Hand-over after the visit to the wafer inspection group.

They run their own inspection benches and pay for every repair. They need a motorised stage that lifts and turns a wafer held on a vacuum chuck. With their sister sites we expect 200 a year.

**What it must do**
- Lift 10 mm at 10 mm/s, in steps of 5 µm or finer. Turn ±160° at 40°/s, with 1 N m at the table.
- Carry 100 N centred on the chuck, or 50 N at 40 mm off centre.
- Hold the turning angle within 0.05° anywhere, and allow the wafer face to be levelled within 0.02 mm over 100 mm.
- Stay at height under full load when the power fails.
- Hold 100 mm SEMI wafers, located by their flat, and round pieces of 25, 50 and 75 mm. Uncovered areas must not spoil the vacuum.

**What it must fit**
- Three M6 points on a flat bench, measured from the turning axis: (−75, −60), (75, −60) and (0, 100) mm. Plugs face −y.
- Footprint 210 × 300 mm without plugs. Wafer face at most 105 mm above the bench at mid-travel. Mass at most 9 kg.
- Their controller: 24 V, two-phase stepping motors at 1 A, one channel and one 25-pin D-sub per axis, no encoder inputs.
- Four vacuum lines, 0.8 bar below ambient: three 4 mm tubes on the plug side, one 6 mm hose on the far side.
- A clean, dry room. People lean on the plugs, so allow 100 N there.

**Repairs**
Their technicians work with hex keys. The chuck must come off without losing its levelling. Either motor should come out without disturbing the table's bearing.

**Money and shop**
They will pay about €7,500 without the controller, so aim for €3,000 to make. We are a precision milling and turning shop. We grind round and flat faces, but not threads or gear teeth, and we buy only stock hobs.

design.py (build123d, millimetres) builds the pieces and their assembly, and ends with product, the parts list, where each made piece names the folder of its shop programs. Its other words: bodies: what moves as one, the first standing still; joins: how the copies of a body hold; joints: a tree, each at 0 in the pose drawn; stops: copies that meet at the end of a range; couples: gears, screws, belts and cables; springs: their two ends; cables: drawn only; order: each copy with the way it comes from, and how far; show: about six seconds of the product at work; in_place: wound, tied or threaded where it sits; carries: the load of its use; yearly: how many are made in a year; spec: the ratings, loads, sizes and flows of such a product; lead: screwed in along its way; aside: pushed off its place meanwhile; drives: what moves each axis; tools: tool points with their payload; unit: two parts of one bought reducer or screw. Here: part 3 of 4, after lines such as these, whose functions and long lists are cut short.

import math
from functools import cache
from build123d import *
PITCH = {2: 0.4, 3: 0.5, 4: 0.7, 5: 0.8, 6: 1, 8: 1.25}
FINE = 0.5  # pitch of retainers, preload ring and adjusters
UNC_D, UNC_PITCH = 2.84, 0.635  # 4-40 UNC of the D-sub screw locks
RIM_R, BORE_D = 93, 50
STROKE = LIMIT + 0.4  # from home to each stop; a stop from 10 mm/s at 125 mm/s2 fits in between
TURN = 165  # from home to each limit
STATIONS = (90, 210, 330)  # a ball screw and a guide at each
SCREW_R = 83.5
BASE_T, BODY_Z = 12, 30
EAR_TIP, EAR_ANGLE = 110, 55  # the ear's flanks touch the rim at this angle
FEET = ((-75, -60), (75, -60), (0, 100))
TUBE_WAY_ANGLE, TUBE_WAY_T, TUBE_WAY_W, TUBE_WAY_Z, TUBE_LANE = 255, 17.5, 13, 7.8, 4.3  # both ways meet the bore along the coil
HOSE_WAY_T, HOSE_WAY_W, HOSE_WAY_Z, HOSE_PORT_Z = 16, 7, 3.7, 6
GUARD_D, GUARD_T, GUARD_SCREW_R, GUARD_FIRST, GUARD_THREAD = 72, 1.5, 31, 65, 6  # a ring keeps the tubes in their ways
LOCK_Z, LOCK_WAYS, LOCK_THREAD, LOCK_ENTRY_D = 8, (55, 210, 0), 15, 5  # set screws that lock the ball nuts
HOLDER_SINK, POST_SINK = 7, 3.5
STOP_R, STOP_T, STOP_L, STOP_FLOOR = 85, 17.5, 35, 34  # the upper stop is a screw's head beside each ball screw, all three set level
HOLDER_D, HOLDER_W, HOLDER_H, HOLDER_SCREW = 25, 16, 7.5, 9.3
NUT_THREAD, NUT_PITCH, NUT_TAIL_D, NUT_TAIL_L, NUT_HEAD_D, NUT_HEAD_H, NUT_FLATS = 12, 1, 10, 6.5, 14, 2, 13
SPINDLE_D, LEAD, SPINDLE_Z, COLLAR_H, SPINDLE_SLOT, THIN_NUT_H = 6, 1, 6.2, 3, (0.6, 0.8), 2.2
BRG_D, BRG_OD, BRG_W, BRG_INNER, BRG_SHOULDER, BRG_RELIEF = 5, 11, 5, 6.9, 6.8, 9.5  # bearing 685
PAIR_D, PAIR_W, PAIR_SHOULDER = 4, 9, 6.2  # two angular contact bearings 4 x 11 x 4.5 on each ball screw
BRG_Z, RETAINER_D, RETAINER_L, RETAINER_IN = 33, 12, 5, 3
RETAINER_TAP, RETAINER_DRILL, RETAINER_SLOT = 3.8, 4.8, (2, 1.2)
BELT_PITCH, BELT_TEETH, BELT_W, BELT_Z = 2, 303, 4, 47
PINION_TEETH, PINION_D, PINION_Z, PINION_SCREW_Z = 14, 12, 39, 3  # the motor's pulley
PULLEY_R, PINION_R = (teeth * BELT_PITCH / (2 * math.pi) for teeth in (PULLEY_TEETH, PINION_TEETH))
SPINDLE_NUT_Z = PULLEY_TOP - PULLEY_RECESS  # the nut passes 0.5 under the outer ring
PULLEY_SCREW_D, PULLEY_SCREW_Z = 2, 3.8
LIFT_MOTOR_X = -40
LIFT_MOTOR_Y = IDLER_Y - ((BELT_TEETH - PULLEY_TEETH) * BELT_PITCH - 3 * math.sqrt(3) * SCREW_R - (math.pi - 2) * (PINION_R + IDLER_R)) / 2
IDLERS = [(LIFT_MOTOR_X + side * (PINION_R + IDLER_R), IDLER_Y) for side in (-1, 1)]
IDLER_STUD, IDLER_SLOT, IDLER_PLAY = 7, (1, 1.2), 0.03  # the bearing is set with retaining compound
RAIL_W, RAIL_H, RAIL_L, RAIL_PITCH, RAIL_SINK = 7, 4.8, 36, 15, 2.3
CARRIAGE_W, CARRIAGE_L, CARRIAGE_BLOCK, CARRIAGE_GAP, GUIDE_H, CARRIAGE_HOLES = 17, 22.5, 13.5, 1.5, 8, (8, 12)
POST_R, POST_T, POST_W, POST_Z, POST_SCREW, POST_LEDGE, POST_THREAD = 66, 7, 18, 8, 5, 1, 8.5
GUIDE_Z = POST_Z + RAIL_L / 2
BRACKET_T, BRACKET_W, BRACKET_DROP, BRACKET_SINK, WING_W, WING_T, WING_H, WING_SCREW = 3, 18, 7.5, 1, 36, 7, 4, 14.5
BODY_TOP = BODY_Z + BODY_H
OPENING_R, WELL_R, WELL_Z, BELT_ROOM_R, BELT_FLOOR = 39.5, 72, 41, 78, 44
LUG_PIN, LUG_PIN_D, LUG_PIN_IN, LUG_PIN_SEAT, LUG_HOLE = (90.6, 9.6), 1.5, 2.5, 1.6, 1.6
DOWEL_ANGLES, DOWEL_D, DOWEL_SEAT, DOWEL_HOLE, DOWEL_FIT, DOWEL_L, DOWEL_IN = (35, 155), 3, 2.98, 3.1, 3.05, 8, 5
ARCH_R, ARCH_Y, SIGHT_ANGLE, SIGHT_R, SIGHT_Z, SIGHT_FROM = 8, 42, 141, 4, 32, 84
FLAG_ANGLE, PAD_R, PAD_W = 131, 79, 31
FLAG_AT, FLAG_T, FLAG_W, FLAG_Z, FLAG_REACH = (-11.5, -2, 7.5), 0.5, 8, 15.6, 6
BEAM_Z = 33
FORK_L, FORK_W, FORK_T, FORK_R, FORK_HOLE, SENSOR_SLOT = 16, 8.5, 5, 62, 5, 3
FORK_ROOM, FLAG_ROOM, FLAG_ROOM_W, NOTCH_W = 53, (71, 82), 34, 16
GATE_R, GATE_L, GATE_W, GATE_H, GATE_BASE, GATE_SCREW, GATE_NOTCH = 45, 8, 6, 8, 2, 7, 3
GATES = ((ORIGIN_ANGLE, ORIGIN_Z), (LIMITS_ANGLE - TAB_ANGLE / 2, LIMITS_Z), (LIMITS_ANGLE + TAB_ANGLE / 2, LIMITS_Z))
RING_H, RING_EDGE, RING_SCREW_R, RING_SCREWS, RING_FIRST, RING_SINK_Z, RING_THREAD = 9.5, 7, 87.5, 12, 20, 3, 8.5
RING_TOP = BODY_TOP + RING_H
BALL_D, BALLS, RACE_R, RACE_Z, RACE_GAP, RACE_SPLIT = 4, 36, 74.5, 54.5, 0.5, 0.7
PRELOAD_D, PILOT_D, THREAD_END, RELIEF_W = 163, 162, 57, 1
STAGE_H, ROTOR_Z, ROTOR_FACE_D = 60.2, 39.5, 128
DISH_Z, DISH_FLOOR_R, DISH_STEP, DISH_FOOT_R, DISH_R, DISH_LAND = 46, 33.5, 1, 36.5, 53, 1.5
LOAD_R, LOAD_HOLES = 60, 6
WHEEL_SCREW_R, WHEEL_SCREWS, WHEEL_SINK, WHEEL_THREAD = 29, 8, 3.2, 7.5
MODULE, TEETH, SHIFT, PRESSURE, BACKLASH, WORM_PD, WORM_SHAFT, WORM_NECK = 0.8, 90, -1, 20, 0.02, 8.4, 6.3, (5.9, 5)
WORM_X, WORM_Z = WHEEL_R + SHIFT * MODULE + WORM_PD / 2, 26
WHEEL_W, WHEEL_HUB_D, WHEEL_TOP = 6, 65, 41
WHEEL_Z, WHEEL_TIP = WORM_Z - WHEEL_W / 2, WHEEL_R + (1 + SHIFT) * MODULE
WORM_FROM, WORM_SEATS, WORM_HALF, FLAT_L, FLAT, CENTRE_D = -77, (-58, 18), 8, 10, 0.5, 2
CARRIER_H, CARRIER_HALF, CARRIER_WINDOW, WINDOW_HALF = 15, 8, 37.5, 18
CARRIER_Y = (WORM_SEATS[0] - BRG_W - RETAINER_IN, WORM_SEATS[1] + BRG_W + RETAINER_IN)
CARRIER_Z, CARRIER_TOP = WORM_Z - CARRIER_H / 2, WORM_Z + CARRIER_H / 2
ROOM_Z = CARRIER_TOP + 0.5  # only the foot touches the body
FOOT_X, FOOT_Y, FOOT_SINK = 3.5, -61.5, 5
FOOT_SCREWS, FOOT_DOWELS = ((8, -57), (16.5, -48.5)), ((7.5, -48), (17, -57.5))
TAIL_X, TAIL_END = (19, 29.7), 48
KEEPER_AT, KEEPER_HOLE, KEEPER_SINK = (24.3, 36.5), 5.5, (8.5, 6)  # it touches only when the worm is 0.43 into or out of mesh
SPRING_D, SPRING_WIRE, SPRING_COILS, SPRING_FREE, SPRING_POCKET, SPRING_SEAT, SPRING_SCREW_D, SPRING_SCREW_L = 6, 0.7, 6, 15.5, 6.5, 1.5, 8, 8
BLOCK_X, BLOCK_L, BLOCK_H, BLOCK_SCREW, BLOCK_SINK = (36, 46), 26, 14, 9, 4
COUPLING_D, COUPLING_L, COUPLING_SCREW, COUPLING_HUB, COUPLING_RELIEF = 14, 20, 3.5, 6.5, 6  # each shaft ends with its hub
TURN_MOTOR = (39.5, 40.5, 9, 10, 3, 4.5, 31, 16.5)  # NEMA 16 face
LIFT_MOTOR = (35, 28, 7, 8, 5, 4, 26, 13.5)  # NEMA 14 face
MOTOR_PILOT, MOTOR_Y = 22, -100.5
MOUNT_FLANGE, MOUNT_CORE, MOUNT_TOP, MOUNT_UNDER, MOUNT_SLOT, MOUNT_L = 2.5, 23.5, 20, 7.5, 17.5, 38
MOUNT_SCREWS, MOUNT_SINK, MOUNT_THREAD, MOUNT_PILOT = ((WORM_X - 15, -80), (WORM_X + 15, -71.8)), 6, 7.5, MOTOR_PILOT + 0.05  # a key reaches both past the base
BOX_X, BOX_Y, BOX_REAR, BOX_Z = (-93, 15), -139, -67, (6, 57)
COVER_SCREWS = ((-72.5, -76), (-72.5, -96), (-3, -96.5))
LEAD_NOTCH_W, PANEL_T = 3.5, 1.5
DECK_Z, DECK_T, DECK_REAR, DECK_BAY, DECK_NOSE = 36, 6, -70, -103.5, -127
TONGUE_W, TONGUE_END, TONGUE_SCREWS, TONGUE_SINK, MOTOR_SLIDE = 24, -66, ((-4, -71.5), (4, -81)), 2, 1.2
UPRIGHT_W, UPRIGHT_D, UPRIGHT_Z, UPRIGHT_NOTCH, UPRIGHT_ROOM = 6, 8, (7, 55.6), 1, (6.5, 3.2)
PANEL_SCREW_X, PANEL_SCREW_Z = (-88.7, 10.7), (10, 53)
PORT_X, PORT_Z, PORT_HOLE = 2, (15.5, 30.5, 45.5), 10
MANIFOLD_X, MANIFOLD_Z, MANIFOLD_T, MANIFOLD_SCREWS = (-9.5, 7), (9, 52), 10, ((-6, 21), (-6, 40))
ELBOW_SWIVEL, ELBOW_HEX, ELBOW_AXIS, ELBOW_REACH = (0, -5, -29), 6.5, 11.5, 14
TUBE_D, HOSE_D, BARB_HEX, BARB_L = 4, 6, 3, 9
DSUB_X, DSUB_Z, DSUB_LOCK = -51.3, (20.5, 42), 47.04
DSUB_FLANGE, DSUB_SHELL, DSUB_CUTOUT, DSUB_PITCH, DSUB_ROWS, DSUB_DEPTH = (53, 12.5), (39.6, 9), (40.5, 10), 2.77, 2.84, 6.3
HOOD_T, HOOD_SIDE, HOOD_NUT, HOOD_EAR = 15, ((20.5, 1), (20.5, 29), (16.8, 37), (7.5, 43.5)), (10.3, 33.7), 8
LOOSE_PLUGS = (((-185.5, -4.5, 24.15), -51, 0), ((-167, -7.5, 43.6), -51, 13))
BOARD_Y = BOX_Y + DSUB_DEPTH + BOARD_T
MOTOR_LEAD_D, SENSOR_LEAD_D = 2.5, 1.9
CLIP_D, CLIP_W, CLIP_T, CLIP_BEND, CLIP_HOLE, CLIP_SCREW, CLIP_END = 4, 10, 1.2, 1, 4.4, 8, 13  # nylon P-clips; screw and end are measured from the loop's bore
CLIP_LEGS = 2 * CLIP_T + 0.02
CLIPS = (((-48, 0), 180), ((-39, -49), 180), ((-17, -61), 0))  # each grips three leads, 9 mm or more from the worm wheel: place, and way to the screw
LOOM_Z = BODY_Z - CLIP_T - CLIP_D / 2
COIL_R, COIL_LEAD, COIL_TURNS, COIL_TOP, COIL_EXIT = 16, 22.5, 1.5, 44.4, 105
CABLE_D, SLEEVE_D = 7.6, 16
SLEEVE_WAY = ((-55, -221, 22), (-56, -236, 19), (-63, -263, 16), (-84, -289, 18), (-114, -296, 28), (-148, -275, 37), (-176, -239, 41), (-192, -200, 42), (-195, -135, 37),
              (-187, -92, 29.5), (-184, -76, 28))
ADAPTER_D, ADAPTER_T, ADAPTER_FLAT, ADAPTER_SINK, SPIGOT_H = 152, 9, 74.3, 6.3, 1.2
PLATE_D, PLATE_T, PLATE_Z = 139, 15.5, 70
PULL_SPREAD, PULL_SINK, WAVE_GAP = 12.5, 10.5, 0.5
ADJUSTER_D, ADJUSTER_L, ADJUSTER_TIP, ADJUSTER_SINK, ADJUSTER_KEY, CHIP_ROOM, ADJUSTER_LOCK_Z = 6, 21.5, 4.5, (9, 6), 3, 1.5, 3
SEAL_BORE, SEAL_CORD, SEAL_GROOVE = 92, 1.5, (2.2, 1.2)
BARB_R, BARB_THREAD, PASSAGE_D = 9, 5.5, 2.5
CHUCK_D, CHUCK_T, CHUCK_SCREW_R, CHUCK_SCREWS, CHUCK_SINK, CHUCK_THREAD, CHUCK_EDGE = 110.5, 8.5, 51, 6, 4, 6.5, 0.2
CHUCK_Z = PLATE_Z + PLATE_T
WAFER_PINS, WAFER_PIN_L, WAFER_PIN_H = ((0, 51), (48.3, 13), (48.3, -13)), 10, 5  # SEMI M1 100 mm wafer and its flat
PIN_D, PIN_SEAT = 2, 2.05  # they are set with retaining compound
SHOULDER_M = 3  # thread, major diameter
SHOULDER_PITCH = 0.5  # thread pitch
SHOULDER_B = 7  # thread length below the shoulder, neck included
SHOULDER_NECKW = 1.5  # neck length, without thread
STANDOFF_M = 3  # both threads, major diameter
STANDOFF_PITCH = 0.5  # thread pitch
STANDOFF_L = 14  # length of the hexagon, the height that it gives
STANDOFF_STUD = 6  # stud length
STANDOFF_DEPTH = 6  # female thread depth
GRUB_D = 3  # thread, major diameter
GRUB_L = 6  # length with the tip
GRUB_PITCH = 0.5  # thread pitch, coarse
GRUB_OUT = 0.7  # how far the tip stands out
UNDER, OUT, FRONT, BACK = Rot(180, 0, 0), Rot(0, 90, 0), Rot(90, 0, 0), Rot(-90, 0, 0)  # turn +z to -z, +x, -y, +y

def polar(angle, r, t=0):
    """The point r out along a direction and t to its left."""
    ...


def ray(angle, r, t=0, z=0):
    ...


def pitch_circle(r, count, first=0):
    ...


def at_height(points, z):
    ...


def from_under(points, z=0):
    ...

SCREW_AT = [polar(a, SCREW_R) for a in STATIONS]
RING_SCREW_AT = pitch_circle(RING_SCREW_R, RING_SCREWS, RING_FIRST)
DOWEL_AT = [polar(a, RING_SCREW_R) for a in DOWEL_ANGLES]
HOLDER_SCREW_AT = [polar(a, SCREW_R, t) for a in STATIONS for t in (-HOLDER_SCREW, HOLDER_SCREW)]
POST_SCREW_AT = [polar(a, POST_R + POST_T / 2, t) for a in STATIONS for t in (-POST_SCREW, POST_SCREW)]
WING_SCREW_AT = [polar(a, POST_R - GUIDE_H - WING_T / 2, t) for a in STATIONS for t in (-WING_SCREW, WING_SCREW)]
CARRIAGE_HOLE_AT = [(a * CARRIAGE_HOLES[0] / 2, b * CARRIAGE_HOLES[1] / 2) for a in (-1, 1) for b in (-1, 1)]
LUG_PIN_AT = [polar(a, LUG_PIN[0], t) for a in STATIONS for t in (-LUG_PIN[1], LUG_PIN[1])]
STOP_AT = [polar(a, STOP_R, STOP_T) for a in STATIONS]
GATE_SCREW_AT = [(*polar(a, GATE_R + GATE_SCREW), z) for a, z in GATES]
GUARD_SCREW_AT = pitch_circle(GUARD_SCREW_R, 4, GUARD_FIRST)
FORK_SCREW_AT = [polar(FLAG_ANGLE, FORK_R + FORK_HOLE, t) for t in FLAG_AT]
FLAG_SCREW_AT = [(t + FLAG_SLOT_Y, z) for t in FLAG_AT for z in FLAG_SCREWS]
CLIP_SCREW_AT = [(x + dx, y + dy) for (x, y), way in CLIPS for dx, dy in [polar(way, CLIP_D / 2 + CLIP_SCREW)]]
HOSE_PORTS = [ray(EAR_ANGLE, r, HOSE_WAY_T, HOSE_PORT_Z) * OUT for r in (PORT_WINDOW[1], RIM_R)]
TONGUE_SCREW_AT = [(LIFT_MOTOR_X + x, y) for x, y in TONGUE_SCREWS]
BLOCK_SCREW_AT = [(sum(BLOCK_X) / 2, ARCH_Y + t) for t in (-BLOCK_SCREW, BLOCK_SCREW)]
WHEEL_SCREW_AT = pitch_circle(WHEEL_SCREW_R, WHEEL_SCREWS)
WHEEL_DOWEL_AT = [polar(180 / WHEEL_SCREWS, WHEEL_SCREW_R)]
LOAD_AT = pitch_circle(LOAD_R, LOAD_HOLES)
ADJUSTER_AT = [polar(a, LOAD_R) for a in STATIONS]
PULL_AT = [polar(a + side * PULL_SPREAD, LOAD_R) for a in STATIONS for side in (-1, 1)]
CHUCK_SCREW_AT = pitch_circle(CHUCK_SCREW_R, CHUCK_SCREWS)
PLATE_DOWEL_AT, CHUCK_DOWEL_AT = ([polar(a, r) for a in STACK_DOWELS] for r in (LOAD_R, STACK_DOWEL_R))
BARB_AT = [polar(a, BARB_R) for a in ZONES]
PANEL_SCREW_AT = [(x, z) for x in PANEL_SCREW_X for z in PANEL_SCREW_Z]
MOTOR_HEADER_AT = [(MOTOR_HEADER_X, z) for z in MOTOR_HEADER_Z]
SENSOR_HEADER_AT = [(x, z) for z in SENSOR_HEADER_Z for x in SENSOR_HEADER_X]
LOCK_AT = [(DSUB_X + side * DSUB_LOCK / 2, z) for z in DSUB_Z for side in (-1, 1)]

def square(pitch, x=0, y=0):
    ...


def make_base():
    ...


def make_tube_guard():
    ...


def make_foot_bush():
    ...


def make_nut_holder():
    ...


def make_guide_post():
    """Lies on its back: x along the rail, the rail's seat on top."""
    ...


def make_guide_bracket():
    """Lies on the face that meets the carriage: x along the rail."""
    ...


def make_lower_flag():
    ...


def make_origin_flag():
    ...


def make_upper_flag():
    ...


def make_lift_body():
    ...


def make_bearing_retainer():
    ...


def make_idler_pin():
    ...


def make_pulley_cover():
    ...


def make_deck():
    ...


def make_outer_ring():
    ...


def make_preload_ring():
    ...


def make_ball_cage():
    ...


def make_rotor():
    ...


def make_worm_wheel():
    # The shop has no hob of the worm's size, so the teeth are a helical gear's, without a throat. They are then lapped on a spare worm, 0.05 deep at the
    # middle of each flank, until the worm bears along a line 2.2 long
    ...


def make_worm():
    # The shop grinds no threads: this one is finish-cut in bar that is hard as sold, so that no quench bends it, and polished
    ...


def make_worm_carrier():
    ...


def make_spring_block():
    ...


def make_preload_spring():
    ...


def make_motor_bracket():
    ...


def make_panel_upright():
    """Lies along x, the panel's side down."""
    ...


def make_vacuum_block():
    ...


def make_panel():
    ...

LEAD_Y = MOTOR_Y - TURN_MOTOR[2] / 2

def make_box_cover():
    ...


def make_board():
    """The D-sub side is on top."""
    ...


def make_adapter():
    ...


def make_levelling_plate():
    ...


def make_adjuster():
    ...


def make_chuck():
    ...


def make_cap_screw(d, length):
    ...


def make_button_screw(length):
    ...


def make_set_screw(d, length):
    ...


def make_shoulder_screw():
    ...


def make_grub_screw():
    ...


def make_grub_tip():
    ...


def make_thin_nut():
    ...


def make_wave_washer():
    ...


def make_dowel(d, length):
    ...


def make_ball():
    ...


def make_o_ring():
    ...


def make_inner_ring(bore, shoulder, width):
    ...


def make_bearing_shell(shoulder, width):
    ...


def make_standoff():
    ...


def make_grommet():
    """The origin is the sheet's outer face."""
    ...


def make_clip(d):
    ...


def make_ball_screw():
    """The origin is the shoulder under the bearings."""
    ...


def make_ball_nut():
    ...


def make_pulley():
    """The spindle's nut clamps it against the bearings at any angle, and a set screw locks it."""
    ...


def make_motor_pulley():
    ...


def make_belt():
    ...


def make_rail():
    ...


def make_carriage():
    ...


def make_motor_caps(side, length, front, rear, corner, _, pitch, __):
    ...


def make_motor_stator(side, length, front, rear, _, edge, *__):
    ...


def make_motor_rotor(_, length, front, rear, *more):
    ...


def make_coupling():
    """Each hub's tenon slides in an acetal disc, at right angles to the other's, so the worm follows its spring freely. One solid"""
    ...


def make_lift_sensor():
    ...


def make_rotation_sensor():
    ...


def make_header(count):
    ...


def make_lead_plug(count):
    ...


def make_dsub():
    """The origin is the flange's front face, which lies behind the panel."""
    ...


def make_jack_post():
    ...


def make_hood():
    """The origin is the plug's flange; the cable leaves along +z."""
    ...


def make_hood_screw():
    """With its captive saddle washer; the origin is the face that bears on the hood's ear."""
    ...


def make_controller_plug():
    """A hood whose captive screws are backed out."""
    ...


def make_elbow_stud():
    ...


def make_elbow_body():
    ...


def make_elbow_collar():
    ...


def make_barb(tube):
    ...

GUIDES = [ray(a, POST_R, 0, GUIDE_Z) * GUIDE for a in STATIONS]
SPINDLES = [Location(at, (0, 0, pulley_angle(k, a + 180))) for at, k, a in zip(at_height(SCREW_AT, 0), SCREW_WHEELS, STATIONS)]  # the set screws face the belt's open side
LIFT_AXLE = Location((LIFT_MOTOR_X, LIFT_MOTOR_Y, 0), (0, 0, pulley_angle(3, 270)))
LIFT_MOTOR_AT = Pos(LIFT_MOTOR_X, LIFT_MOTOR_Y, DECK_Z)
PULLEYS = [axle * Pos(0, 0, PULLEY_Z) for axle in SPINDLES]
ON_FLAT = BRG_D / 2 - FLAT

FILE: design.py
BEARINGS = [*[Pos(WORM_X, y, WORM_Z) * way for y, way in zip(WORM_SEATS, (FRONT, BACK))], *[Pos(x, y, BELT_Z - BRG_W / 2) for x, y in IDLERS]]

RETAINERS = [*from_under(SCREW_AT, BRG_Z), *[Pos(WORM_X, y, WORM_Z) * way * Pos(0, 0, BRG_W) for y, way in zip(WORM_SEATS, (FRONT, BACK))]]
TURN_MOTOR_AT = Pos(WORM_X, MOTOR_Y, WORM_Z) * BACK
COUPLING_Y = WORM_FROM + COUPLING_HUB - COUPLING_L / 2
PANEL = Pos(0, BOX_Y, 0) * FRONT  # x as it is, y up, z out of the box
INSIDE = Rot(0, 180, 0)
ELBOWS = [PANEL * Location((PORT_X, z, 0), (0, 0, swivel)) for z, swivel in zip(PORT_Z, ELBOW_SWIVEL)]
HOODS = [PANEL * Pos(DSUB_X, z, DSUB_DEPTH) for z in DSUB_Z]
PLUGS = [Pos(*at) * FRONT * Rot(0, 0, lean) * Rot(pitch, 0, 0) for at, lean, pitch in LOOSE_PLUGS]
MOTOR_HEADERS, SENSOR_HEADERS = ([PANEL * Pos(x, z, BOX_Y - BOARD_Y) * INSIDE for x, z in places] for places in (MOTOR_HEADER_AT, SENSOR_HEADER_AT))
FLAG_PLACES = [ray(FLAG_ANGLE, PAD_R, t, FLAG_Z) for t in FLAG_AT]
ADJUSTER_LOCKS = [ray(a, LOAD_R + ADJUSTER_D / 2, 0, PLATE_Z + ADJUSTER_LOCK_Z) * OUT for a in STATIONS]
CHUCK_TOP, ADAPTER_TOP = CHUCK_Z + CHUCK_T, STAGE_H + ADAPTER_T

if __name__ == "__main__":
    def copies(piece, places):
        return [(place if isinstance(place, Location) else Pos(*place)) * piece for place in places]

    assembly = Compound(children=[
        Location((0, 0, 0)) * make_base(),  # Base-1
        *copies(make_foot_bush(), FEET),  # Foot bush
        *copies(make_nut_holder(), [ray(a, SCREW_R, 0, BASE_T) for a in STATIONS]),  # Nut holder
        *copies(make_cap_screw(3, 12), from_under(HOLDER_SCREW_AT, HOLDER_SINK)),  # Holder screw
        *copies(make_ball_nut(), at_height(SCREW_AT, BASE_T)),  # Ball nut
        *copies(make_set_screw(4, 8), [Location((x, y, LOCK_Z), (0, 0, way)) * Pos(NUT_TAIL_D / 2 - 0.015 + 8, 0, 0) * OUT for (x, y), way in zip(SCREW_AT, LOCK_WAYS)]),  # Nut lock screw
        *copies(make_guide_post(), [guide * Pos(0, 0, -POST_T) for guide in GUIDES]),  # Guide post
        *copies(make_cap_screw(3, 12), from_under(POST_SCREW_AT, POST_SINK)),  # Post screw
        *copies(make_rail(), GUIDES),  # Rail
        *copies(make_cap_screw(2, 8), [guide * Pos(side * RAIL_PITCH / 2, 0, RAIL_H - RAIL_SINK) for guide in GUIDES for side in (-1, 1)]),  # Rail screw
        *copies(make_cap_screw(4, STOP_L), at_height(STOP_AT, STOP_FLOOR + STROKE)),  # Stop screw
        *copies(make_thin_nut(), at_height(STOP_AT, BASE_T)),  # Stop nut
        Location((0, 0, BASE_T)) * make_tube_guard(),  # Tube guard-1
        *copies(make_button_screw(6), at_height(GUARD_SCREW_AT, BASE_T + GUARD_T)),  # Guard screw
        FLAG_PLACES[0] * make_lower_flag(),  # Lower flag-1
        FLAG_PLACES[1] * make_origin_flag(),  # Origin flag-1
        FLAG_PLACES[2] * make_upper_flag(),  # Upper flag-1
        *copies(make_cap_screw(2, 5), [ray(FLAG_ANGLE, PAD_R + FLAG_T, t, z) * OUT for t, z in FLAG_SCREW_AT]),  # Flag screw
        Location((0, 0, BODY_Z)) * make_lift_body(),  # Lift body-1
        *copies(make_carriage(), GUIDES),  # Carriage
        *copies(make_guide_bracket(), [guide * Pos(0, 0, GUIDE_H) for guide in GUIDES]),  # Guide bracket
        *copies(make_cap_screw(2, 4), [guide * Pos(x, y, GUIDE_H + BRACKET_T - BRACKET_SINK) for guide in GUIDES for x, y in CARRIAGE_HOLE_AT]),  # Carriage screw
        *copies(make_cap_screw(3, 10), at_height(WING_SCREW_AT, WELL_Z + WING_H)),  # Bracket screw
        *copies(make_ball_screw(), [axle * Pos(0, 0, BRG_Z) for axle in SPINDLES]),  # Ball screw
        *copies(make_inner_ring(PAIR_D, PAIR_SHOULDER, PAIR_W), at_height(SCREW_AT, BRG_Z)),  # Thrust bearing inner ring
        *copies(make_bearing_shell(PAIR_SHOULDER, PAIR_W), at_height(SCREW_AT, BRG_Z)),  # Thrust bearing outer ring
        *copies(make_inner_ring(BRG_D, BRG_INNER, BRG_W), BEARINGS),  # Bearing inner ring
        *copies(make_bearing_shell(BRG_INNER, BRG_W), BEARINGS),  # Bearing outer ring
        *copies(make_bearing_retainer(), RETAINERS),  # Bearing retainer
        *copies(make_pulley(), PULLEYS),  # Pulley
        *copies(make_set_screw(PULLEY_SCREW_D, 5), [pulley * Pos(PAIR_D / 2 + 5, 0, PULLEY_SCREW_Z) * OUT for pulley in PULLEYS]),  # Pulley set screw
        *copies(make_thin_nut(), [axle * Pos(0, 0, SPINDLE_NUT_Z) for axle in SPINDLES]),  # Spindle nut
        LIFT_AXLE * Pos(0, 0, PINION_Z) * make_motor_pulley(),  # Motor pulley-1
        LIFT_AXLE * Pos(ON_FLAT + 4, 0, PINION_Z + PINION_SCREW_Z) * OUT * make_set_screw(3, 4),  # Motor pulley set screw-1
        *copies(make_idler_pin(), at_height(IDLERS, WELL_Z)),  # Idler pin
        Location((0, 0, BELT_Z - BELT_W / 2)) * make_belt(),  # Belt-1
        *copies(make_pulley_cover(), [ray(a, SCREW_R, 0, BELT_FLOOR) for a in STATIONS]),  # Pulley cover
        *copies(make_dowel(LUG_PIN_D, 8), at_height(LUG_PIN_AT, BELT_FLOOR - LUG_PIN_IN)),  # Cover pin
        Location((0, 0, DECK_Z)) * make_deck(),  # Deck-1
        *copies(make_cap_screw(4, 10), at_height(TONGUE_SCREW_AT, DECK_Z + DECK_T - TONGUE_SINK)),  # Deck screw
        LIFT_MOTOR_AT * make_motor_caps(*LIFT_MOTOR),  # Lift motor caps-1
        LIFT_MOTOR_AT * make_motor_stator(*LIFT_MOTOR),  # Lift motor stator-1
        LIFT_AXLE * Pos(0, 0, DECK_Z) * make_motor_rotor(*LIFT_MOTOR),  # Lift motor rotor-1
        *copies(make_cap_screw(3, 10), [LIFT_MOTOR_AT * Pos(x, y, DECK_T) for x, y in square(LIFT_MOTOR[6])]),  # Lift motor screw
        *copies(make_lift_sensor(), [ray(FLAG_ANGLE, FORK_R, t, BEAM_Z - FORK_T / 2) for t in FLAG_AT]),  # Lift sensor
        *copies(make_cap_screw(2, 10), from_under(FORK_SCREW_AT, BEAM_Z - FORK_T / 2)),  # Lift sensor screw
        *copies(make_rotation_sensor(), [ray(a, GATE_R, 0, z) for a, z in GATES]),  # Rotation sensor
        *copies(make_cap_screw(2, 6), [(x, y, z + GATE_BASE) for x, y, z in GATE_SCREW_AT]),  # Rotation sensor screw
        *copies(make_clip(CLIP_D), [Location((*at, BODY_Z), (0, 0, way)) * UNDER for at, way in CLIPS]),  # Lead clip
        *copies(make_cap_screw(4, 10), from_under(CLIP_SCREW_AT, BODY_Z - CLIP_LEGS)),  # Clip screw
        Location((0, 0, CARRIER_Z)) * make_worm_carrier(),  # Worm carrier-1
        *copies(make_dowel(DOWEL_D, DOWEL_L), from_under(FOOT_DOWELS, CARRIER_TOP + DOWEL_IN)),  # Carrier dowel
        *copies(make_cap_screw(3, 16), from_under(FOOT_SCREWS, CARRIER_Z + FOOT_SINK)),  # Carrier screw
        Location((*KEEPER_AT, ROOM_Z)) * UNDER * make_shoulder_screw(),  # Shoulder screw-1
        Location((WORM_X, WORM_FROM, WORM_Z)) * BACK * make_worm(),  # Worm-1
        Location((sum(BLOCK_X) / 2, ARCH_Y, ROOM_Z - BLOCK_H)) * make_spring_block(),  # Spring block-1
        *copies(make_cap_screw(3, 16), from_under(BLOCK_SCREW_AT, ROOM_Z - BLOCK_H + BLOCK_SINK)),  # Block screw
        Location((TAIL_X[1] - SPRING_SEAT, ARCH_Y, WORM_Z)) * OUT * make_preload_spring(),  # Preload spring-1
        Location((BLOCK_X[1], ARCH_Y, WORM_Z)) * OUT * make_set_screw(SPRING_SCREW_D, SPRING_SCREW_L),  # Spring screw-1
        Location((WORM_X, MOTOR_Y, WORM_Z)) * make_motor_bracket(),  # Motor bracket-1
        *copies(make_cap_screw(3, 12), from_under(MOUNT_SCREWS, WORM_Z - MOUNT_UNDER + MOUNT_SINK)),  # Motor bracket screw
        TURN_MOTOR_AT * make_motor_caps(*TURN_MOTOR),  # Rotation motor caps-1
        TURN_MOTOR_AT * make_motor_stator(*TURN_MOTOR),  # Rotation motor stator-1
        TURN_MOTOR_AT * Rot(0, 0, 90) * make_motor_rotor(*TURN_MOTOR),  # Rotation motor rotor-1
        *copies(make_button_screw(6), [TURN_MOTOR_AT * Pos(x, y, MOUNT_FLANGE) for x, y in square(TURN_MOTOR[6])]),  # Rotation motor screw
        Location((WORM_X, COUPLING_Y, WORM_Z)) * BACK * make_coupling(),  # Coupling-1
        *copies(make_set_screw(3, 5), from_under([(WORM_X, COUPLING_Y + side * (COUPLING_L / 2 - COUPLING_SCREW)) for side in (-1, 1)], WORM_Z - ON_FLAT - 5)),  # Coupling set screw
        *copies(make_dowel(DOWEL_D, DOWEL_L), at_height(DOWEL_AT, BODY_TOP - DOWEL_IN)),  # Ring dowel
        Location((0, 0, BODY_TOP)) * make_outer_ring(),  # Outer ring-1
        *copies(make_cap_screw(4, 10), at_height(RING_SCREW_AT, BODY_TOP + RING_SINK_Z)),  # Ring screw
        *copies(make_ball(), at_height(pitch_circle(RACE_R, BALLS), RACE_Z)),  # Ball
        Location((0, 0, RACE_Z - RACE_SPLIT)) * make_ball_cage(),  # Ball cage-1
        Location((0, 0, RACE_Z + RACE_SPLIT)) * make_preload_ring(),  # Preload ring-1
        Location((0, 0, ROTOR_Z)) * make_rotor(),  # Rotor-1
        Location((0, 0, WHEEL_Z)) * make_worm_wheel(),  # Worm wheel-1
        *copies(make_dowel(DOWEL_D, DOWEL_L), at_height(WHEEL_DOWEL_AT, WHEEL_TOP - DOWEL_IN)),  # Wheel dowel
        *copies(make_cap_screw(3, 8), at_height(WHEEL_SCREW_AT, DISH_Z - WHEEL_SINK)),  # Wheel screw
        *copies(make_panel_upright(), [Pos(x, BOX_Y, 0) * Rot(0, -90, 0) * Rot(-90, 0, 0) for x in PANEL_SCREW_X]),  # Panel upright
        *copies(make_cap_screw(3, 10), [PANEL * Pos(x, DECK_Z + DECK_T / 2, -UPRIGHT_ROOM[1]) for x in PANEL_SCREW_X]),  # Upright screw
        PANEL * make_panel(),  # Panel-1
        *copies(make_button_screw(8), [PANEL * Pos(x, z, PANEL_T) for x, z in (*PANEL_SCREW_AT, *MANIFOLD_SCREWS)]),  # Panel screw
        PANEL * Pos(0, 0, -MANIFOLD_T) * make_vacuum_block(),  # Vacuum block-1
        *copies(make_elbow_stud(), ELBOWS),  # Elbow stud
        *copies(make_elbow_body(), ELBOWS),  # Elbow body
        *copies(make_elbow_collar(), [elbow * Pos(ELBOW_REACH, 0, ELBOW_AXIS) * OUT for elbow in ELBOWS]),  # Elbow collar
        *copies(make_barb(TUBE_D), [PANEL * Pos(PORT_X, z, -MANIFOLD_T) * INSIDE for z in PORT_Z]),  # Barb
        PANEL * Pos(0, 0, BOX_Y - BOARD_Y) * make_board(),  # Board-1
        *copies(make_dsub(), [PANEL * Pos(DSUB_X, z) for z in DSUB_Z]),  # D-sub
        *copies(make_jack_post(), [PANEL * Pos(x, z, PANEL_T) for x, z in LOCK_AT]),  # Jack post
        *copies(make_header(4), MOTOR_HEADERS),  # Motor header
        *copies(make_lead_plug(4), MOTOR_HEADERS),  # Motor plug
        *copies(make_header(3), SENSOR_HEADERS),  # Sensor header
        *copies(make_lead_plug(3), SENSOR_HEADERS),  # Sensor plug
        *copies(make_standoff(), at_height(COVER_SCREWS, DECK_Z + DECK_T)),  # Standoff
        Location((0, 0, BOX_Z[0])) * make_box_cover(),  # Box cover-1
        Location((BOX_X[1], LEAD_Y, WORM_Z)) * OUT * make_grommet(),  # Grommet-1
        *copies(make_button_screw(6), at_height(COVER_SCREWS, BOX_Z[1])),  # Cover screw
        *copies(make_hood(), HOODS),  # Cable hood
        *copies(make_hood_screw(), [hood * Pos(side * DSUB_LOCK / 2, 0, HOOD_EAR) for hood in HOODS for side in (-1, 1)]),  # Hood screw
        *copies(make_controller_plug(), PLUGS),  # Controller plug
        Location((0, 0, STAGE_H)) * make_adapter(),  # Adapter-1
        *copies(make_cap_screw(6, 10), at_height(LOAD_AT, ADAPTER_TOP - ADAPTER_SINK)),  # Adapter screw
        *copies(make_dowel(DOWEL_D, DOWEL_L), at_height(PLATE_DOWEL_AT, ADAPTER_TOP - DOWEL_IN)),  # Plate dowel
        Location((0, 0, PLATE_Z)) * make_levelling_plate(),  # Levelling plate-1
        *copies(make_adjuster(), at_height(ADJUSTER_AT, ADAPTER_TOP)),  # Adjuster
        *copies(make_grub_screw(), ADJUSTER_LOCKS),  # Adjuster lock screw
        *copies(make_grub_tip(), ADJUSTER_LOCKS),  # Lock screw tip
        *copies(make_wave_washer(), at_height(PULL_AT, CHUCK_Z - PULL_SINK)),  # Wave washer
        *copies(make_cap_screw(5, 14), at_height(PULL_AT, CHUCK_Z - PULL_SINK + WAVE_GAP)),  # Pull screw
        *copies(make_barb(TUBE_D), [*from_under(BARB_AT, PLATE_Z), HOSE_PORTS[0] * UNDER]),  # Barb
        HOSE_PORTS[1] * make_barb(HOSE_D),  # Hose barb-1
        *copies(make_dowel(DOWEL_D, DOWEL_L), at_height(CHUCK_DOWEL_AT, CHUCK_Z - DOWEL_IN)),  # Chuck dowel
        Location((0, 0, CHUCK_Z - SEAL_GROOVE[1] / 2)) * make_o_ring(),  # O-ring-1
        Location((0, 0, CHUCK_Z)) * make_chuck(),  # Chuck-1
        *copies(make_cap_screw(3, 10), at_height(CHUCK_SCREW_AT, CHUCK_TOP - CHUCK_SINK)),  # Chuck screw
        *copies(make_dowel(PIN_D, WAFER_PIN_L), at_height(WAFER_PINS, CHUCK_TOP + WAFER_PIN_H - WAFER_PIN_L)),  # Wafer pin
    ])


# ---------------------------------------------------------------- the product
def made(name, material, finish, **more):
    return {name: {"folder": name.lower().replace(" ", "_"), "material": material, "finish": finish, **more}}


def standard(size, finish, *names):
    return {name: {"bought": size, "finish": finish} for name in names}


def unit(name, material, finish, grams, *threads, **more):
    return {"bought": name, "material": material, "finish": finish, "grams": grams, **({"threads": list(threads)} if threads else {}), **more}


def thread(male, d, pitch, start, end):
    return {"male": male, "d": d, "pitch": pitch, "from": list(start), "to": list(end)}


def axial(male, d, pitch, z0, z1, at=(0, 0)):
    return thread(male, d, pitch, (*at, z0), (*at, z1))


def stepper(axis, name, size, grams):
    holes = [axial(False, 3, 0.5, 0, -4.5, at) for at in square(size[6])]
    return {f"{axis} motor caps": unit(name, "die-cast aluminium", "aluminium", grams[0], *holes), f"{axis} motor stator": unit(name, "laminated steel", "black paint", grams[1]),
            f"{axis} motor rotor": unit(name, "steel", "ground steel", grams[2])}


def each(name, *numbers):
    """Copies 1 to n, or those from one number to another."""
    first, last = (1, *numbers)[-2:]
    return [f"{name}-{k}" for k in range(first, last + 1)]


def put(names, way=(0, 0, 1), travel=40):
    return {"put": [names] if isinstance(names, str) else names, "from": [round(v, 4) for v in way], "travel": travel}


def bearing(k, way, name="Bearing"):
    return put([f"{name} inner ring-{k}", f"{name} outer ring-{k}"], way)


def group(name, first, *steps):
    return {"group": name, "steps": [{"put": [first] if isinstance(first, str) else first}, *steps]}


def outward(angle):
    return (*polar(angle, 1), 0)


def cable(d, finish, *runs):
    """A lead through runs of (body, points): it starts and ends straight, and follows the arc through its neighbours between."""
    stops = [(body, Vector(point)) for body, *points in runs for point in points]
    legs = [b[1] - a[1] for a, b in zip(stops, stops[1:])]
    ways = [way.normalized() for way in (legs[0], *(a / a.dot(a) + b / b.dot(b) for a, b in zip(legs, legs[1:])), legs[-1])]
    return {"d": d, "finish": finish, "through": [[body, [round(v, 2) for v in point], [round(v, 3) for v in way]] for (body, point), way in zip(stops, ways)]}


def to_plug(x, z):
    return [(x, BOARD_Y + 9, z), (x, BOARD_Y + 8, z)]


def through_clip(k, angle):
    """A lead lies in the clip at that angle, with two others."""
    (x, y), _ = CLIPS[k]
    dx, dz = polar(angle, (CLIP_D - SENSOR_LEAD_D) / 2)
    return [(x + dx, y + side * reach, LOOM_Z + dz) for side, reach in ((1, CLIP_W / 2 + 1), (1, CLIP_W / 2), (-1, CLIP_W / 2), (-1, CLIP_W / 2 + 1))]


def lift_sensor_lead(k, angle, *way):
    leave = [(*polar(FLAG_ANGLE, r, FLAG_AT[k]), z) for r, z in ((FORK_R, BEAM_Z), (FORK_R - 0.5, BEAM_Z), (FORK_ROOM, LOOM_Z + 1.5))]
    x, z = SENSOR_HEADER_AT[2 - k]
    return cable(SENSOR_LEAD_D, "dark grey plastic", ("lift", *leave, *way, *through_clip(0, angle), *through_clip(1, angle), (x + 6, -77 + 3 * k, 23), (x, -100, 24.5), *to_plug(x, z)))


def rotation_sensor_lead(k, angle, *way):
    (x, y), (plug_x, z) = polar(GATES[k][0], GATE_R), SENSOR_HEADER_AT[3 + k]
    return cable(SENSOR_LEAD_D, "dark grey plastic", ("lift", (x, y, GATES[k][1]), (x, y, BODY_Z + 0.5), *way, *through_clip(2, angle), (-32, -78 - 2.5 * k, 27), (plug_x + 16, -80 - 2.5 * k, 27),
                                                      (plug_x, -98, 30), *to_plug(plug_x, z)))


def coil(k, way, t, z):
    """The k-th line from the top: the end of its way in the base, its turns up the bore, and its barb."""
    start = way + 90
    end = TUBE_WAY_ANGLE + 90 + 360 * COIL_TURNS + 90 * k
    points = [(*polar(way, r, t), z) for r in (BORE_D / 2, 4, 0)]
    for angle in range(round(end), start + 15, -30)[::-1]:
        height = max(z, COIL_TOP - COIL_LEAD * (end - angle) / 360)
        points.append((*polar(angle, COIL_R + (t - COIL_R) * max(0, 1 - 2 * (height - z) / COIL_LEAD)), height))
    barb = polar(end + COIL_EXIT, BARB_R)
    return ("base", *points), ("table", (*polar(end + 51, 13), 47.9), (*polar(end + 65, 11.8), 49.3), (*barb, PLATE_Z - BARB_L - 0.5), (*barb, PLATE_Z - BARB_L))


def vacuum_tube(k, *way):
    """From the panel and along the base's way to the coil."""
    t, z, start = TUBE_WAY_T + (k - 1) * TUBE_LANE, (TUBE_WAY_Z + BASE_T) / 2, BOX_Y + MANIFOLD_T + BARB_L
    port = PORT_Z[2 - k]
    return cable(TUBE_D, "blue plastic", ("lift", (PORT_X, start, port), (PORT_X, start + 1, port), *way),
                 ("base", *[(*polar(TUBE_WAY_ANGLE, r, t), z) for r in (66, 60)]), *coil(k, TUBE_WAY_ANGLE, t, z))


def from_hose_port(*radii):
    return ("base", *[(*polar(EAR_ANGLE, r, HOSE_WAY_T), HOSE_PORT_Z) for r in radii])


def controller_cable(hood, plug, rise):
    start, end = (tuple((place * Pos(0, 0, HOOD_SIDE[-1][1] - 2)).position) for place in (hood, plug))
    return cable(CABLE_D, "grey plastic", ("lift", start), ("base", *[(x, y, z + rise) for x, y, z in SLEEVE_WAY], end))


BELOW, AHEAD, BEHIND = (0, 0, -1), (0, -1, 0), (0, 1, 0)
ALUMINIUM, BLACK, RACE_STEEL, STAINLESS, WORM_STEEL = "aluminium 6061-T6", "black anodised", "stainless steel 420", "stainless steel 303", "wear steel 450 HB"
BALL_SCREW = "ground ball screw 6 x 1, preloaded nut with M12x1 body, ends machined, 0.6 kN"
THRUST_PAIR = "miniature angular contact ball bearings 4 x 11 x 4.5, preloaded pair for ball screws, 1 kN axial"
GUIDE_UNIT = f"profile rail and carriage miniature 7, standard, {RAIL_L} long, 0.98 kN"
ELBOW = "miniature push-in elbow M5, 4 mm tube, swivelling, vacuum to 10 bar"
GRUB = "set screw with brass tip M3 x 6, socket 1.5"
HOOD = "D-sub 25 cable plug with die-cast hood and 4-40 lock screws, 5 A"
MOTOR_PLUG, SENSOR_PLUG = (f"JST PH {count}-way header and keyed plug, 2 A" for count in (4, 3))
WORM_PARTS = ["Worm-1", "Coupling-1", "Rotation motor rotor-1", *each("Coupling set screw", 2), *each("Bearing inner ring", 2)]

product = {
    "name": "Lift and rotation wafer stage with vacuum chuck",
    "yearly": 200,
    "pieces": {
        **made("Base", ALUMINIUM, BLACK),
        **made("Foot bush", STAINLESS, "stainless steel"),
        **made("Tube guard", "aluminium 5052-H32", "aluminium"),
        **made("Nut holder", "brass C360", "brass"),
        **made("Guide post", ALUMINIUM, BLACK),
        **made("Guide bracket", ALUMINIUM, BLACK),
        **made("Lower flag", "stainless steel 304", "stainless steel"),
        **made("Origin flag", "stainless steel 304", "stainless steel"),
        **made("Upper flag", "stainless steel 304", "stainless steel"),
        **made("Lift body", ALUMINIUM, BLACK),
        **made("Bearing retainer", STAINLESS, "stainless steel", threads=[axial(True, RETAINER_D, FINE, 0, RETAINER_L)]),
        **made("Idler pin", STAINLESS, "stainless steel", threads=[axial(True, 4, PITCH[4], -IDLER_STUD, -1.5)]),
        **made("Pulley cover", ALUMINIUM, BLACK),
        **made("Deck", ALUMINIUM, BLACK),

        **made("Outer ring", RACE_STEEL, "stainless steel", threads=[axial(False, PRELOAD_D, FINE, RING_H, THREAD_END - BODY_TOP)]),
        **made("Preload ring", RACE_STEEL, "stainless steel", threads=[axial(True, PRELOAD_D, FINE, THREAD_END + 0.2 - RACE_Z - RACE_SPLIT, RING_TOP - 0.35 - RACE_Z - RACE_SPLIT)]),
        **made("Ball cage", "acetal (POM)", "white plastic"),
        **made("Rotor", RACE_STEEL, "stainless steel"),
        **made("Worm wheel", "phosphor bronze", "bronze"),
        **made("Worm", WORM_STEEL, "ground steel"),
        **made("Worm carrier", ALUMINIUM, "aluminium", threads=[thread(False, RETAINER_D, FINE, (WORM_X, y, CARRIER_H / 2), (WORM_X, y + k * RETAINER_TAP, CARRIER_H / 2)) for y, k in zip(CARRIER_Y, (1, -1))]),
        **made("Spring block", ALUMINIUM, "aluminium"),
        **made("Preload spring", "stainless steel 304", "stainless steel"),
        **made("Motor bracket", ALUMINIUM, BLACK),
        **made("Panel upright", ALUMINIUM, "aluminium"),
        **made("Vacuum block", ALUMINIUM, "aluminium"),
        **made("Panel", "aluminium 5052-H32", BLACK),
        **made("Box cover", "aluminium 5052-H32", BLACK),
        **made("Board", "FR4", "green"),
        **made("Adapter", STAINLESS, "stainless steel"),
        **made("Levelling plate", STAINLESS, "stainless steel", threads=[axial(False, ADJUSTER_D, FINE, 0, PLATE_T - ADJUSTER_SINK[1], at) for at in ADJUSTER_AT]),
        **made("Adjuster", STAINLESS, "stainless steel", threads=[axial(True, ADJUSTER_D, FINE, 0, ADJUSTER_L)]),
        **made("Chuck", RACE_STEEL, "#6a655e steel"),
        **standard("ISO4762 M2x5", "stainless steel", "Flag screw"),
        **standard("ISO4762 M2x4", "stainless steel", "Carriage screw"),
        **standard("ISO4762 M2x6", "stainless steel", "Rotation sensor screw"),
        **standard("ISO4762 M2x8", "stainless steel", "Rail screw"),
        **standard("ISO4762 M2x10", "stainless steel", "Lift sensor screw"),
        **standard("ISO4762 M3x8", "stainless steel", "Wheel screw"),
        **standard("ISO4762 M3x10", "stainless steel", "Bracket screw", "Lift motor screw", "Upright screw", "Chuck screw"),
        **standard("ISO4762 M3x12", "stainless steel", "Holder screw", "Post screw", "Motor bracket screw"),
        **standard("ISO4762 M3x16", "stainless steel", "Block screw", "Carrier screw"),
        **standard("ISO4762 M4x10", "blackened steel", "Ring screw", "Clip screw", "Deck screw"),
        **standard(f"ISO4762 M4x{STOP_L}", "blackened steel", "Stop screw"),
        **standard("ISO4762 M5x14", "blackened steel", "Pull screw"),
        **standard("ISO4762 M6x10", "stainless steel", "Adapter screw"),
        **standard("ISO7380 M3x6", "blackened steel", "Cover screw", "Rotation motor screw", "Guard screw"),
        **standard("ISO7380 M3x8", "blackened steel", "Panel screw"),
        **standard(f"ISO4026 M{PULLEY_SCREW_D}x5", "blackened steel", "Pulley set screw"),
        **standard("ISO4026 M3x4", "blackened steel", "Motor pulley set screw"),
        **standard("ISO4026 M3x5", "blackened steel", "Coupling set screw"),
        **standard("ISO4026 M4x8", "blackened steel", "Nut lock screw"),
        **standard(f"ISO4026 M{SPRING_SCREW_D}x{SPRING_SCREW_L}", "stainless steel", "Spring screw"),
        **standard("ISO4035 M4", "blackened steel", "Stop nut"),
        **standard("ISO4035 M4x0.5", "stainless steel", "Spindle nut"),  # sold as DIN 439 B, the fine-pitch form of this nut
        **standard("DIN137 M5", "blackened steel", "Wave washer"),
        **standard("ISO2338 1.5x8", "stainless steel", "Cover pin"),
        **standard("ISO2338 2x10", "stainless steel", "Wafer pin"),
        **standard("ISO2338 3x8", "stainless steel", "Ring dowel", "Carrier dowel", "Wheel dowel", "Plate dowel", "Chuck dowel"),
        **standard("BALL 4", "stainless steel", "Ball"),
        **standard("BEARING 685", "stainless steel", "Bearing inner ring", "Bearing outer ring"),
        "O-ring": {"bought": f"ORING {SEAL_BORE}x{SEAL_CORD}", "material": "FKM rubber", "finish": "black rubber"},
        "Adjuster lock screw": unit(GRUB, "steel, 45H", "blackened steel", 0.2, axial(True, GRUB_D, GRUB_PITCH, GRUB_OUT, GRUB_L)),
        "Lock screw tip": unit(GRUB, "brass", "brass", 0.02),
        "Shoulder screw": unit("shoulder screw 4 x 10, M3, 12.9", "alloy steel 12.9", "blackened steel", 2.1, axial(True, SHOULDER_M, SHOULDER_PITCH, -SHOULDER_NECKW, -SHOULDER_B)),
        "Standoff": unit("male-female hexagon standoff M3 x 14 + 6, 5.5 across flats, brass", "brass", "brass", 3.1,
                         axial(True, STANDOFF_M, STANDOFF_PITCH, -1.5 * STANDOFF_PITCH, -STANDOFF_STUD), axial(False, STANDOFF_M, STANDOFF_PITCH, STANDOFF_L, STANDOFF_L - STANDOFF_DEPTH)),
        "Ball screw": unit(BALL_SCREW, "bearing steel", "ground steel", 9, axial(True, SPINDLE_D, LEAD, SPINDLE_Z - BRG_Z, -COLLAR_H),
                           axial(True, PAIR_D, FINE, SPINDLE_NUT_Z - BRG_Z - 0.3, SPINDLE_NUT_Z - BRG_Z + THIN_NUT_H)),
        "Ball nut": unit(BALL_SCREW, "bearing steel", "ground steel", 9, axial(False, SPINDLE_D, LEAD, 0, HOLDER_H + NUT_HEAD_H), axial(True, NUT_THREAD, NUT_PITCH, 0.5, HOLDER_H)),
        "Thrust bearing inner ring": unit(THRUST_PAIR, "bearing steel", "ground steel", 1.2),
        "Thrust bearing outer ring": unit(THRUST_PAIR, "bearing steel", "ground steel", 2.8),
        "Rail": unit(GUIDE_UNIT, "stainless bearing steel", "ground steel", 8),
        "Carriage": unit(GUIDE_UNIT, "stainless bearing steel", "ground steel", 10, *[axial(False, 2, PITCH[2], GUIDE_H, GUIDE_H - 2.5, at) for at in CARRIAGE_HOLE_AT]),
        "Pulley": unit("timing pulley GT2, 28 teeth, 4 mm belt, bore 4, hub and recess machined to order", "aluminium 6061", "aluminium", 2.8,
                       thread(False, PULLEY_SCREW_D, PITCH[PULLEY_SCREW_D], (PAIR_D / 2, 0, PULLEY_SCREW_Z), (PULLEY_R - 1, 0, PULLEY_SCREW_Z))),
        "Motor pulley": unit("timing pulley GT2, 14 teeth, 4 mm belt, bore 5", "aluminium 6061", "aluminium", 1.8,
                             thread(False, 3, PITCH[3], (BRG_D / 2, 0, PINION_SCREW_Z), (PINION_D / 2, 0, PINION_SCREW_Z))),
        "Belt": unit(f"timing belt round-tooth 2 mm, 4 wide, endless, {BELT_PITCH * BELT_TEETH} long, {BELT_TEETH} teeth", "rubber", "black rubber", 3, flexible=True),
        "Coupling": unit("Oldham coupling 14 x 20, free of backlash, bores 5 and 5, 0.5 N m", "aluminium 7075", "aluminium", 7,
                         *[thread(False, 3, PITCH[3], (0, BRG_D / 2, z), (0, COUPLING_D / 2, z)) for z in (COUPLING_SCREW - COUPLING_L / 2, COUPLING_L / 2 - COUPLING_SCREW)]),
        **stepper("Lift", "NEMA stepper motor 14, 35 x 28, D shaft 5, 0.12 N m, 1 A, shaft cut to length", LIFT_MOTOR, (30, 65, 35)),
        **stepper("Rotation", "NEMA stepper motor 16, 39 x 40, D shaft 5, 0.25 N m, 1 A, shaft cut to length", TURN_MOTOR, (50, 140, 60)),
        "Lift sensor": unit("slotted optical sensor, flat, 3 mm slot, 5 V 15 mA, with lead", "PC", "black plastic", 1),
        "Rotation sensor": unit("slotted optical sensor, one mounting tab, 3 mm slot, 5 V 15 mA, with lead", "PC", "black plastic", 1),
        "Lead clip": unit("nylon P-clip 4 mm, 10 wide, M4, black", "pa6", "black plastic", 0.55, flexible=True),
        "Grommet": unit("rubber grommet for a 4 mm hole, 4 x 2.5, 1 mm panel", "rubber", "black rubber", 0.1, flexible=True),
        "Motor header": unit(MOTOR_PLUG, "PA66", "white plastic", 0.3),
        "Motor plug": unit(MOTOR_PLUG, "PA66", "white plastic", 0.3),
        "Sensor header": unit(SENSOR_PLUG, "PA66", "white plastic", 0.3),
        "Sensor plug": unit(SENSOR_PLUG, "PA66", "white plastic", 0.3),
        "D-sub": unit("D-sub 25 board connector, straight, 4-40 inserts, 5 A", "steel", "nickel", 11, *[axial(False, UNC_D, UNC_PITCH, 0, -5.5, (side * DSUB_LOCK / 2, 0)) for side in (-1, 1)]),
        "Jack post": unit("D-sub jack post 4-40 UNC", "brass", "nickel", 0.8, axial(True, UNC_D, UNC_PITCH, 0, -6), axial(False, UNC_D, UNC_PITCH, DSUB_DEPTH - PANEL_T, DSUB_DEPTH - PANEL_T - 4)),
        "Cable hood": unit(HOOD, "zinc", "nickel", 62),
        "Hood screw": unit(HOOD, "steel", "zinc steel", 1.2, axial(True, UNC_D, UNC_PITCH, -HOOD_EAR + 1, -HOOD_EAR - 3)),
        "Controller plug": unit("D-sub 25 cable plug with die-cast hood and captive screws, controller end, 5 A", "zinc", "nickel", 64),
        "Elbow stud": unit(ELBOW, "brass", "nickel", 2.5, axial(True, 5, PITCH[5], 0, -4)),
        "Elbow body": unit(ELBOW, "PBT", "black plastic", 1.2),
        "Elbow collar": unit(ELBOW, "POM", "#2f7fe0 plastic", 0.1),
        "Barb": unit("barb fitting M5 with seal, for 4 mm tube, brass", "brass", "nickel", 1.5, axial(True, 5, PITCH[5], 0, -4)),
        "Hose barb": unit("barb fitting M5 with seal, for 6 mm tube, brass", "brass", "nickel", 1.7, axial(True, 5, PITCH[5], 0, -4)),
    },
    "bodies": {
        "base": ["Base-1"],
        "lift": ["Lift body-1", *each("Carriage", 3), *each("Guide bracket", 3), *each("Carriage screw", 12), *each("Bracket screw", 6), *each("Thrust bearing outer ring", 3),
                 *each("Bearing outer ring", 2), *each("Bearing inner ring", 3, 4), *each("Bearing retainer", 5), *each("Idler pin", 2), "Belt-1", *each("Pulley cover", 3), *each("Cover pin", 6), "Deck-1",
                 *each("Deck screw", 2), "Lift motor caps-1", "Lift motor stator-1", *each("Lift motor screw", 4), *each("Lift sensor", 3), *each("Lift sensor screw", 3),
                 *each("Rotation sensor", 3), *each("Rotation sensor screw", 3), *each("Lead clip", 3), *each("Clip screw", 3), "Grommet-1",
                 "Worm carrier-1", *each("Carrier dowel", 2), *each("Carrier screw", 2), "Shoulder screw-1", "Spring block-1", *each("Block screw", 2),
                 "Preload spring-1", "Spring screw-1", "Motor bracket-1", *each("Motor bracket screw", 2), "Rotation motor caps-1", "Rotation motor stator-1",
                 *each("Rotation motor screw", 4), *each("Ring dowel", 2), "Outer ring-1", *each("Ring screw", RING_SCREWS), *each("Ball", BALLS), "Ball cage-1", "Preload ring-1",
                 *each("Panel upright", 2), *each("Upright screw", 2), "Panel-1", *each("Panel screw", 6), "Vacuum block-1", *each("Elbow stud", 3), *each("Elbow body", 3),
                 *each("Elbow collar", 3), *each("Barb", 3), "Board-1", *each("D-sub", 2), *each("Jack post", 4), *each("Motor header", 2), *each("Motor plug", 2),
                 *each("Sensor header", 6), *each("Sensor plug", 6), *each("Standoff", 3), "Box cover-1", *each("Cover screw", 3), *each("Cable hood", 2), *each("Hood screw", 4)],
        "table": ["Rotor-1", "Worm wheel-1", "Wheel dowel-1", *each("Wheel screw", WHEEL_SCREWS), "Adapter-1", *each("Adapter screw", 6), *each("Plate dowel", 2), "Levelling plate-1", *each("Adjuster", 3),
                  *each("Adjuster lock screw", 3), *each("Lock screw tip", 3), *each("Wave washer", 6), *each("Pull screw", 6), *each("Barb", 4, 7), *each("Chuck dowel", 2), "O-ring-1", "Chuck-1",
                  *each("Chuck screw", CHUCK_SCREWS), *each("Wafer pin", 3)],
        "worm": WORM_PARTS,
        **{f"screw {k}": [f"Ball screw-{k}", f"Pulley-{k}", f"Pulley set screw-{k}", f"Spindle nut-{k}", f"Thrust bearing inner ring-{k}"] for k in (1, 2, 3)},
        "lift motor": ["Lift motor rotor-1", "Motor pulley-1", "Motor pulley set screw-1"],
        **{f"idler {k}": [f"Bearing outer ring-{2 + k}"] for k in (1, 2)},
    },
    "joins": [
        *[[name, "Base-1", "press"] for name in each("Foot bush", 3)],
        *[[name, seat, "press"] for kind, seat in (("Ring", "Lift body-1"), ("Carrier", "Lift body-1"), ("Plate", "Adapter-1"), ("Chuck", "Levelling plate-1")) for name in each(f"{kind} dowel", 2)],
        ["Wheel dowel-1", "Worm wheel-1", "press"],
        ["Worm wheel-1", "Rotor-1", "press"],
        *[[f"Bearing inner ring-{2 + k}", f"Idler pin-{k}", "glue"] for k in (1, 2)],
        *[[name, "Chuck-1", "glue"] for name in each("Wafer pin", 3)],
        *[[name, "Board-1", "solder"] for name in (*each("D-sub", 2), *each("Motor header", 2), *each("Sensor header", 6))],
    ],
    "joints": [
        {"name": "lift", "type": "slide", "on": "base", "moves": "lift", "at": [*polar(STATIONS[0], POST_R - RAIL_H / 2), GUIDE_Z], "axis": [0, 0, 1], "range": [-STROKE, STROKE]},
        {"name": "rotation", "type": "hinge", "on": "lift", "moves": "table", "at": [0, 0, RACE_Z], "axis": [0, 0, 1], "range": [-TURN, TURN]},  # endless only without limits and tubes
        {"name": "worm", "type": "hinge", "on": "lift", "moves": "worm", "at": [WORM_X, WORM_SEATS[0], WORM_Z], "axis": [0, 1, 0]},
        *[{"name": f"screw {k}", "type": "hinge", "on": "lift", "moves": f"screw {k}", "at": [*at, BRG_Z + PAIR_W / 2], "axis": [0, 0, 1]} for k, at in enumerate(SCREW_AT, 1)],
        {"name": "lift motor", "type": "hinge", "on": "lift", "moves": "lift motor", "at": [LIFT_MOTOR_X, LIFT_MOTOR_Y, DECK_Z], "axis": [0, 0, 1]},
        *[{"name": f"idler {k}", "type": "hinge", "on": "lift", "moves": f"idler {k}", "at": [*at, BELT_Z], "axis": [0, 0, 1]} for k, at in enumerate(IDLERS, 1)],
    ],
    "stops": [{"joint": "lift", "at": -STROKE, "between": ["Lift body-1", "Base-1"]},
              *[{"joint": "lift", "at": STROKE, "between": ["Lift body-1", name]} for name in each("Stop screw", 3)]],
    "couples": [
        {"follows": "worm", "drive": "rotation", "ratio": -TEETH, "between": ["Worm-1", "Worm wheel-1"]},
        *[{"follows": f"screw {k}", "drive": "lift", "ratio": 360 / LEAD, "between": [f"Ball screw-{k}", f"Ball nut-{k}"], "unit": True} for k in (1, 2, 3)],
        *[{"follows": f"screw {k}", "drive": "lift motor", "between": [f"Pulley-{k}", "Motor pulley-1"], "belt": "Belt-1"} for k in (1, 3)],
        {"follows": "lift motor", "drive": "screw 2", "between": ["Motor pulley-1", "Pulley-2"], "belt": "Belt-1"},
        *[{"follows": f"idler {k}", "drive": "lift motor", "between": [f"Bearing outer ring-{2 + k}", "Motor pulley-1"], "belt": "Belt-1", "crossed": True} for k in (1, 2)],
    ],
    "springs": [{"copy": "Preload spring-1", "from": ["lift", [TAIL_X[1] - SPRING_SEAT, ARCH_Y, WORM_Z]], "to": ["lift", [BLOCK_X[1] - SPRING_SCREW_L, ARCH_Y, WORM_Z]]}],
    # Lift: the motor gives a third of its 0.12 N m at 1200 rpm. Through 2:1, less 0.02 N m of drag at the screws, that is 340 N on 1 mm leads at 90%; 170 are asked.
    # Stalled against the three upper stops it puts 400 N on each screw and its bearings.
    "drives": [{"joint": "lift", "by": ["Lift motor stator-1", "Lift motor rotor-1"], "rated": 220, "peak": 330, "speed": 10},
               {"joint": "rotation", "by": ["Rotation motor stator-1", "Rotation motor rotor-1"], "rated": 1, "peak": 3, "speed": 40}],
    "tools": [{"on": "Chuck-1", "at": [0, 0, CHUCK_TOP], "payload_kg": 10}],
    "carries": [{"on": ["Chuck-1"], "newtons": 100}],
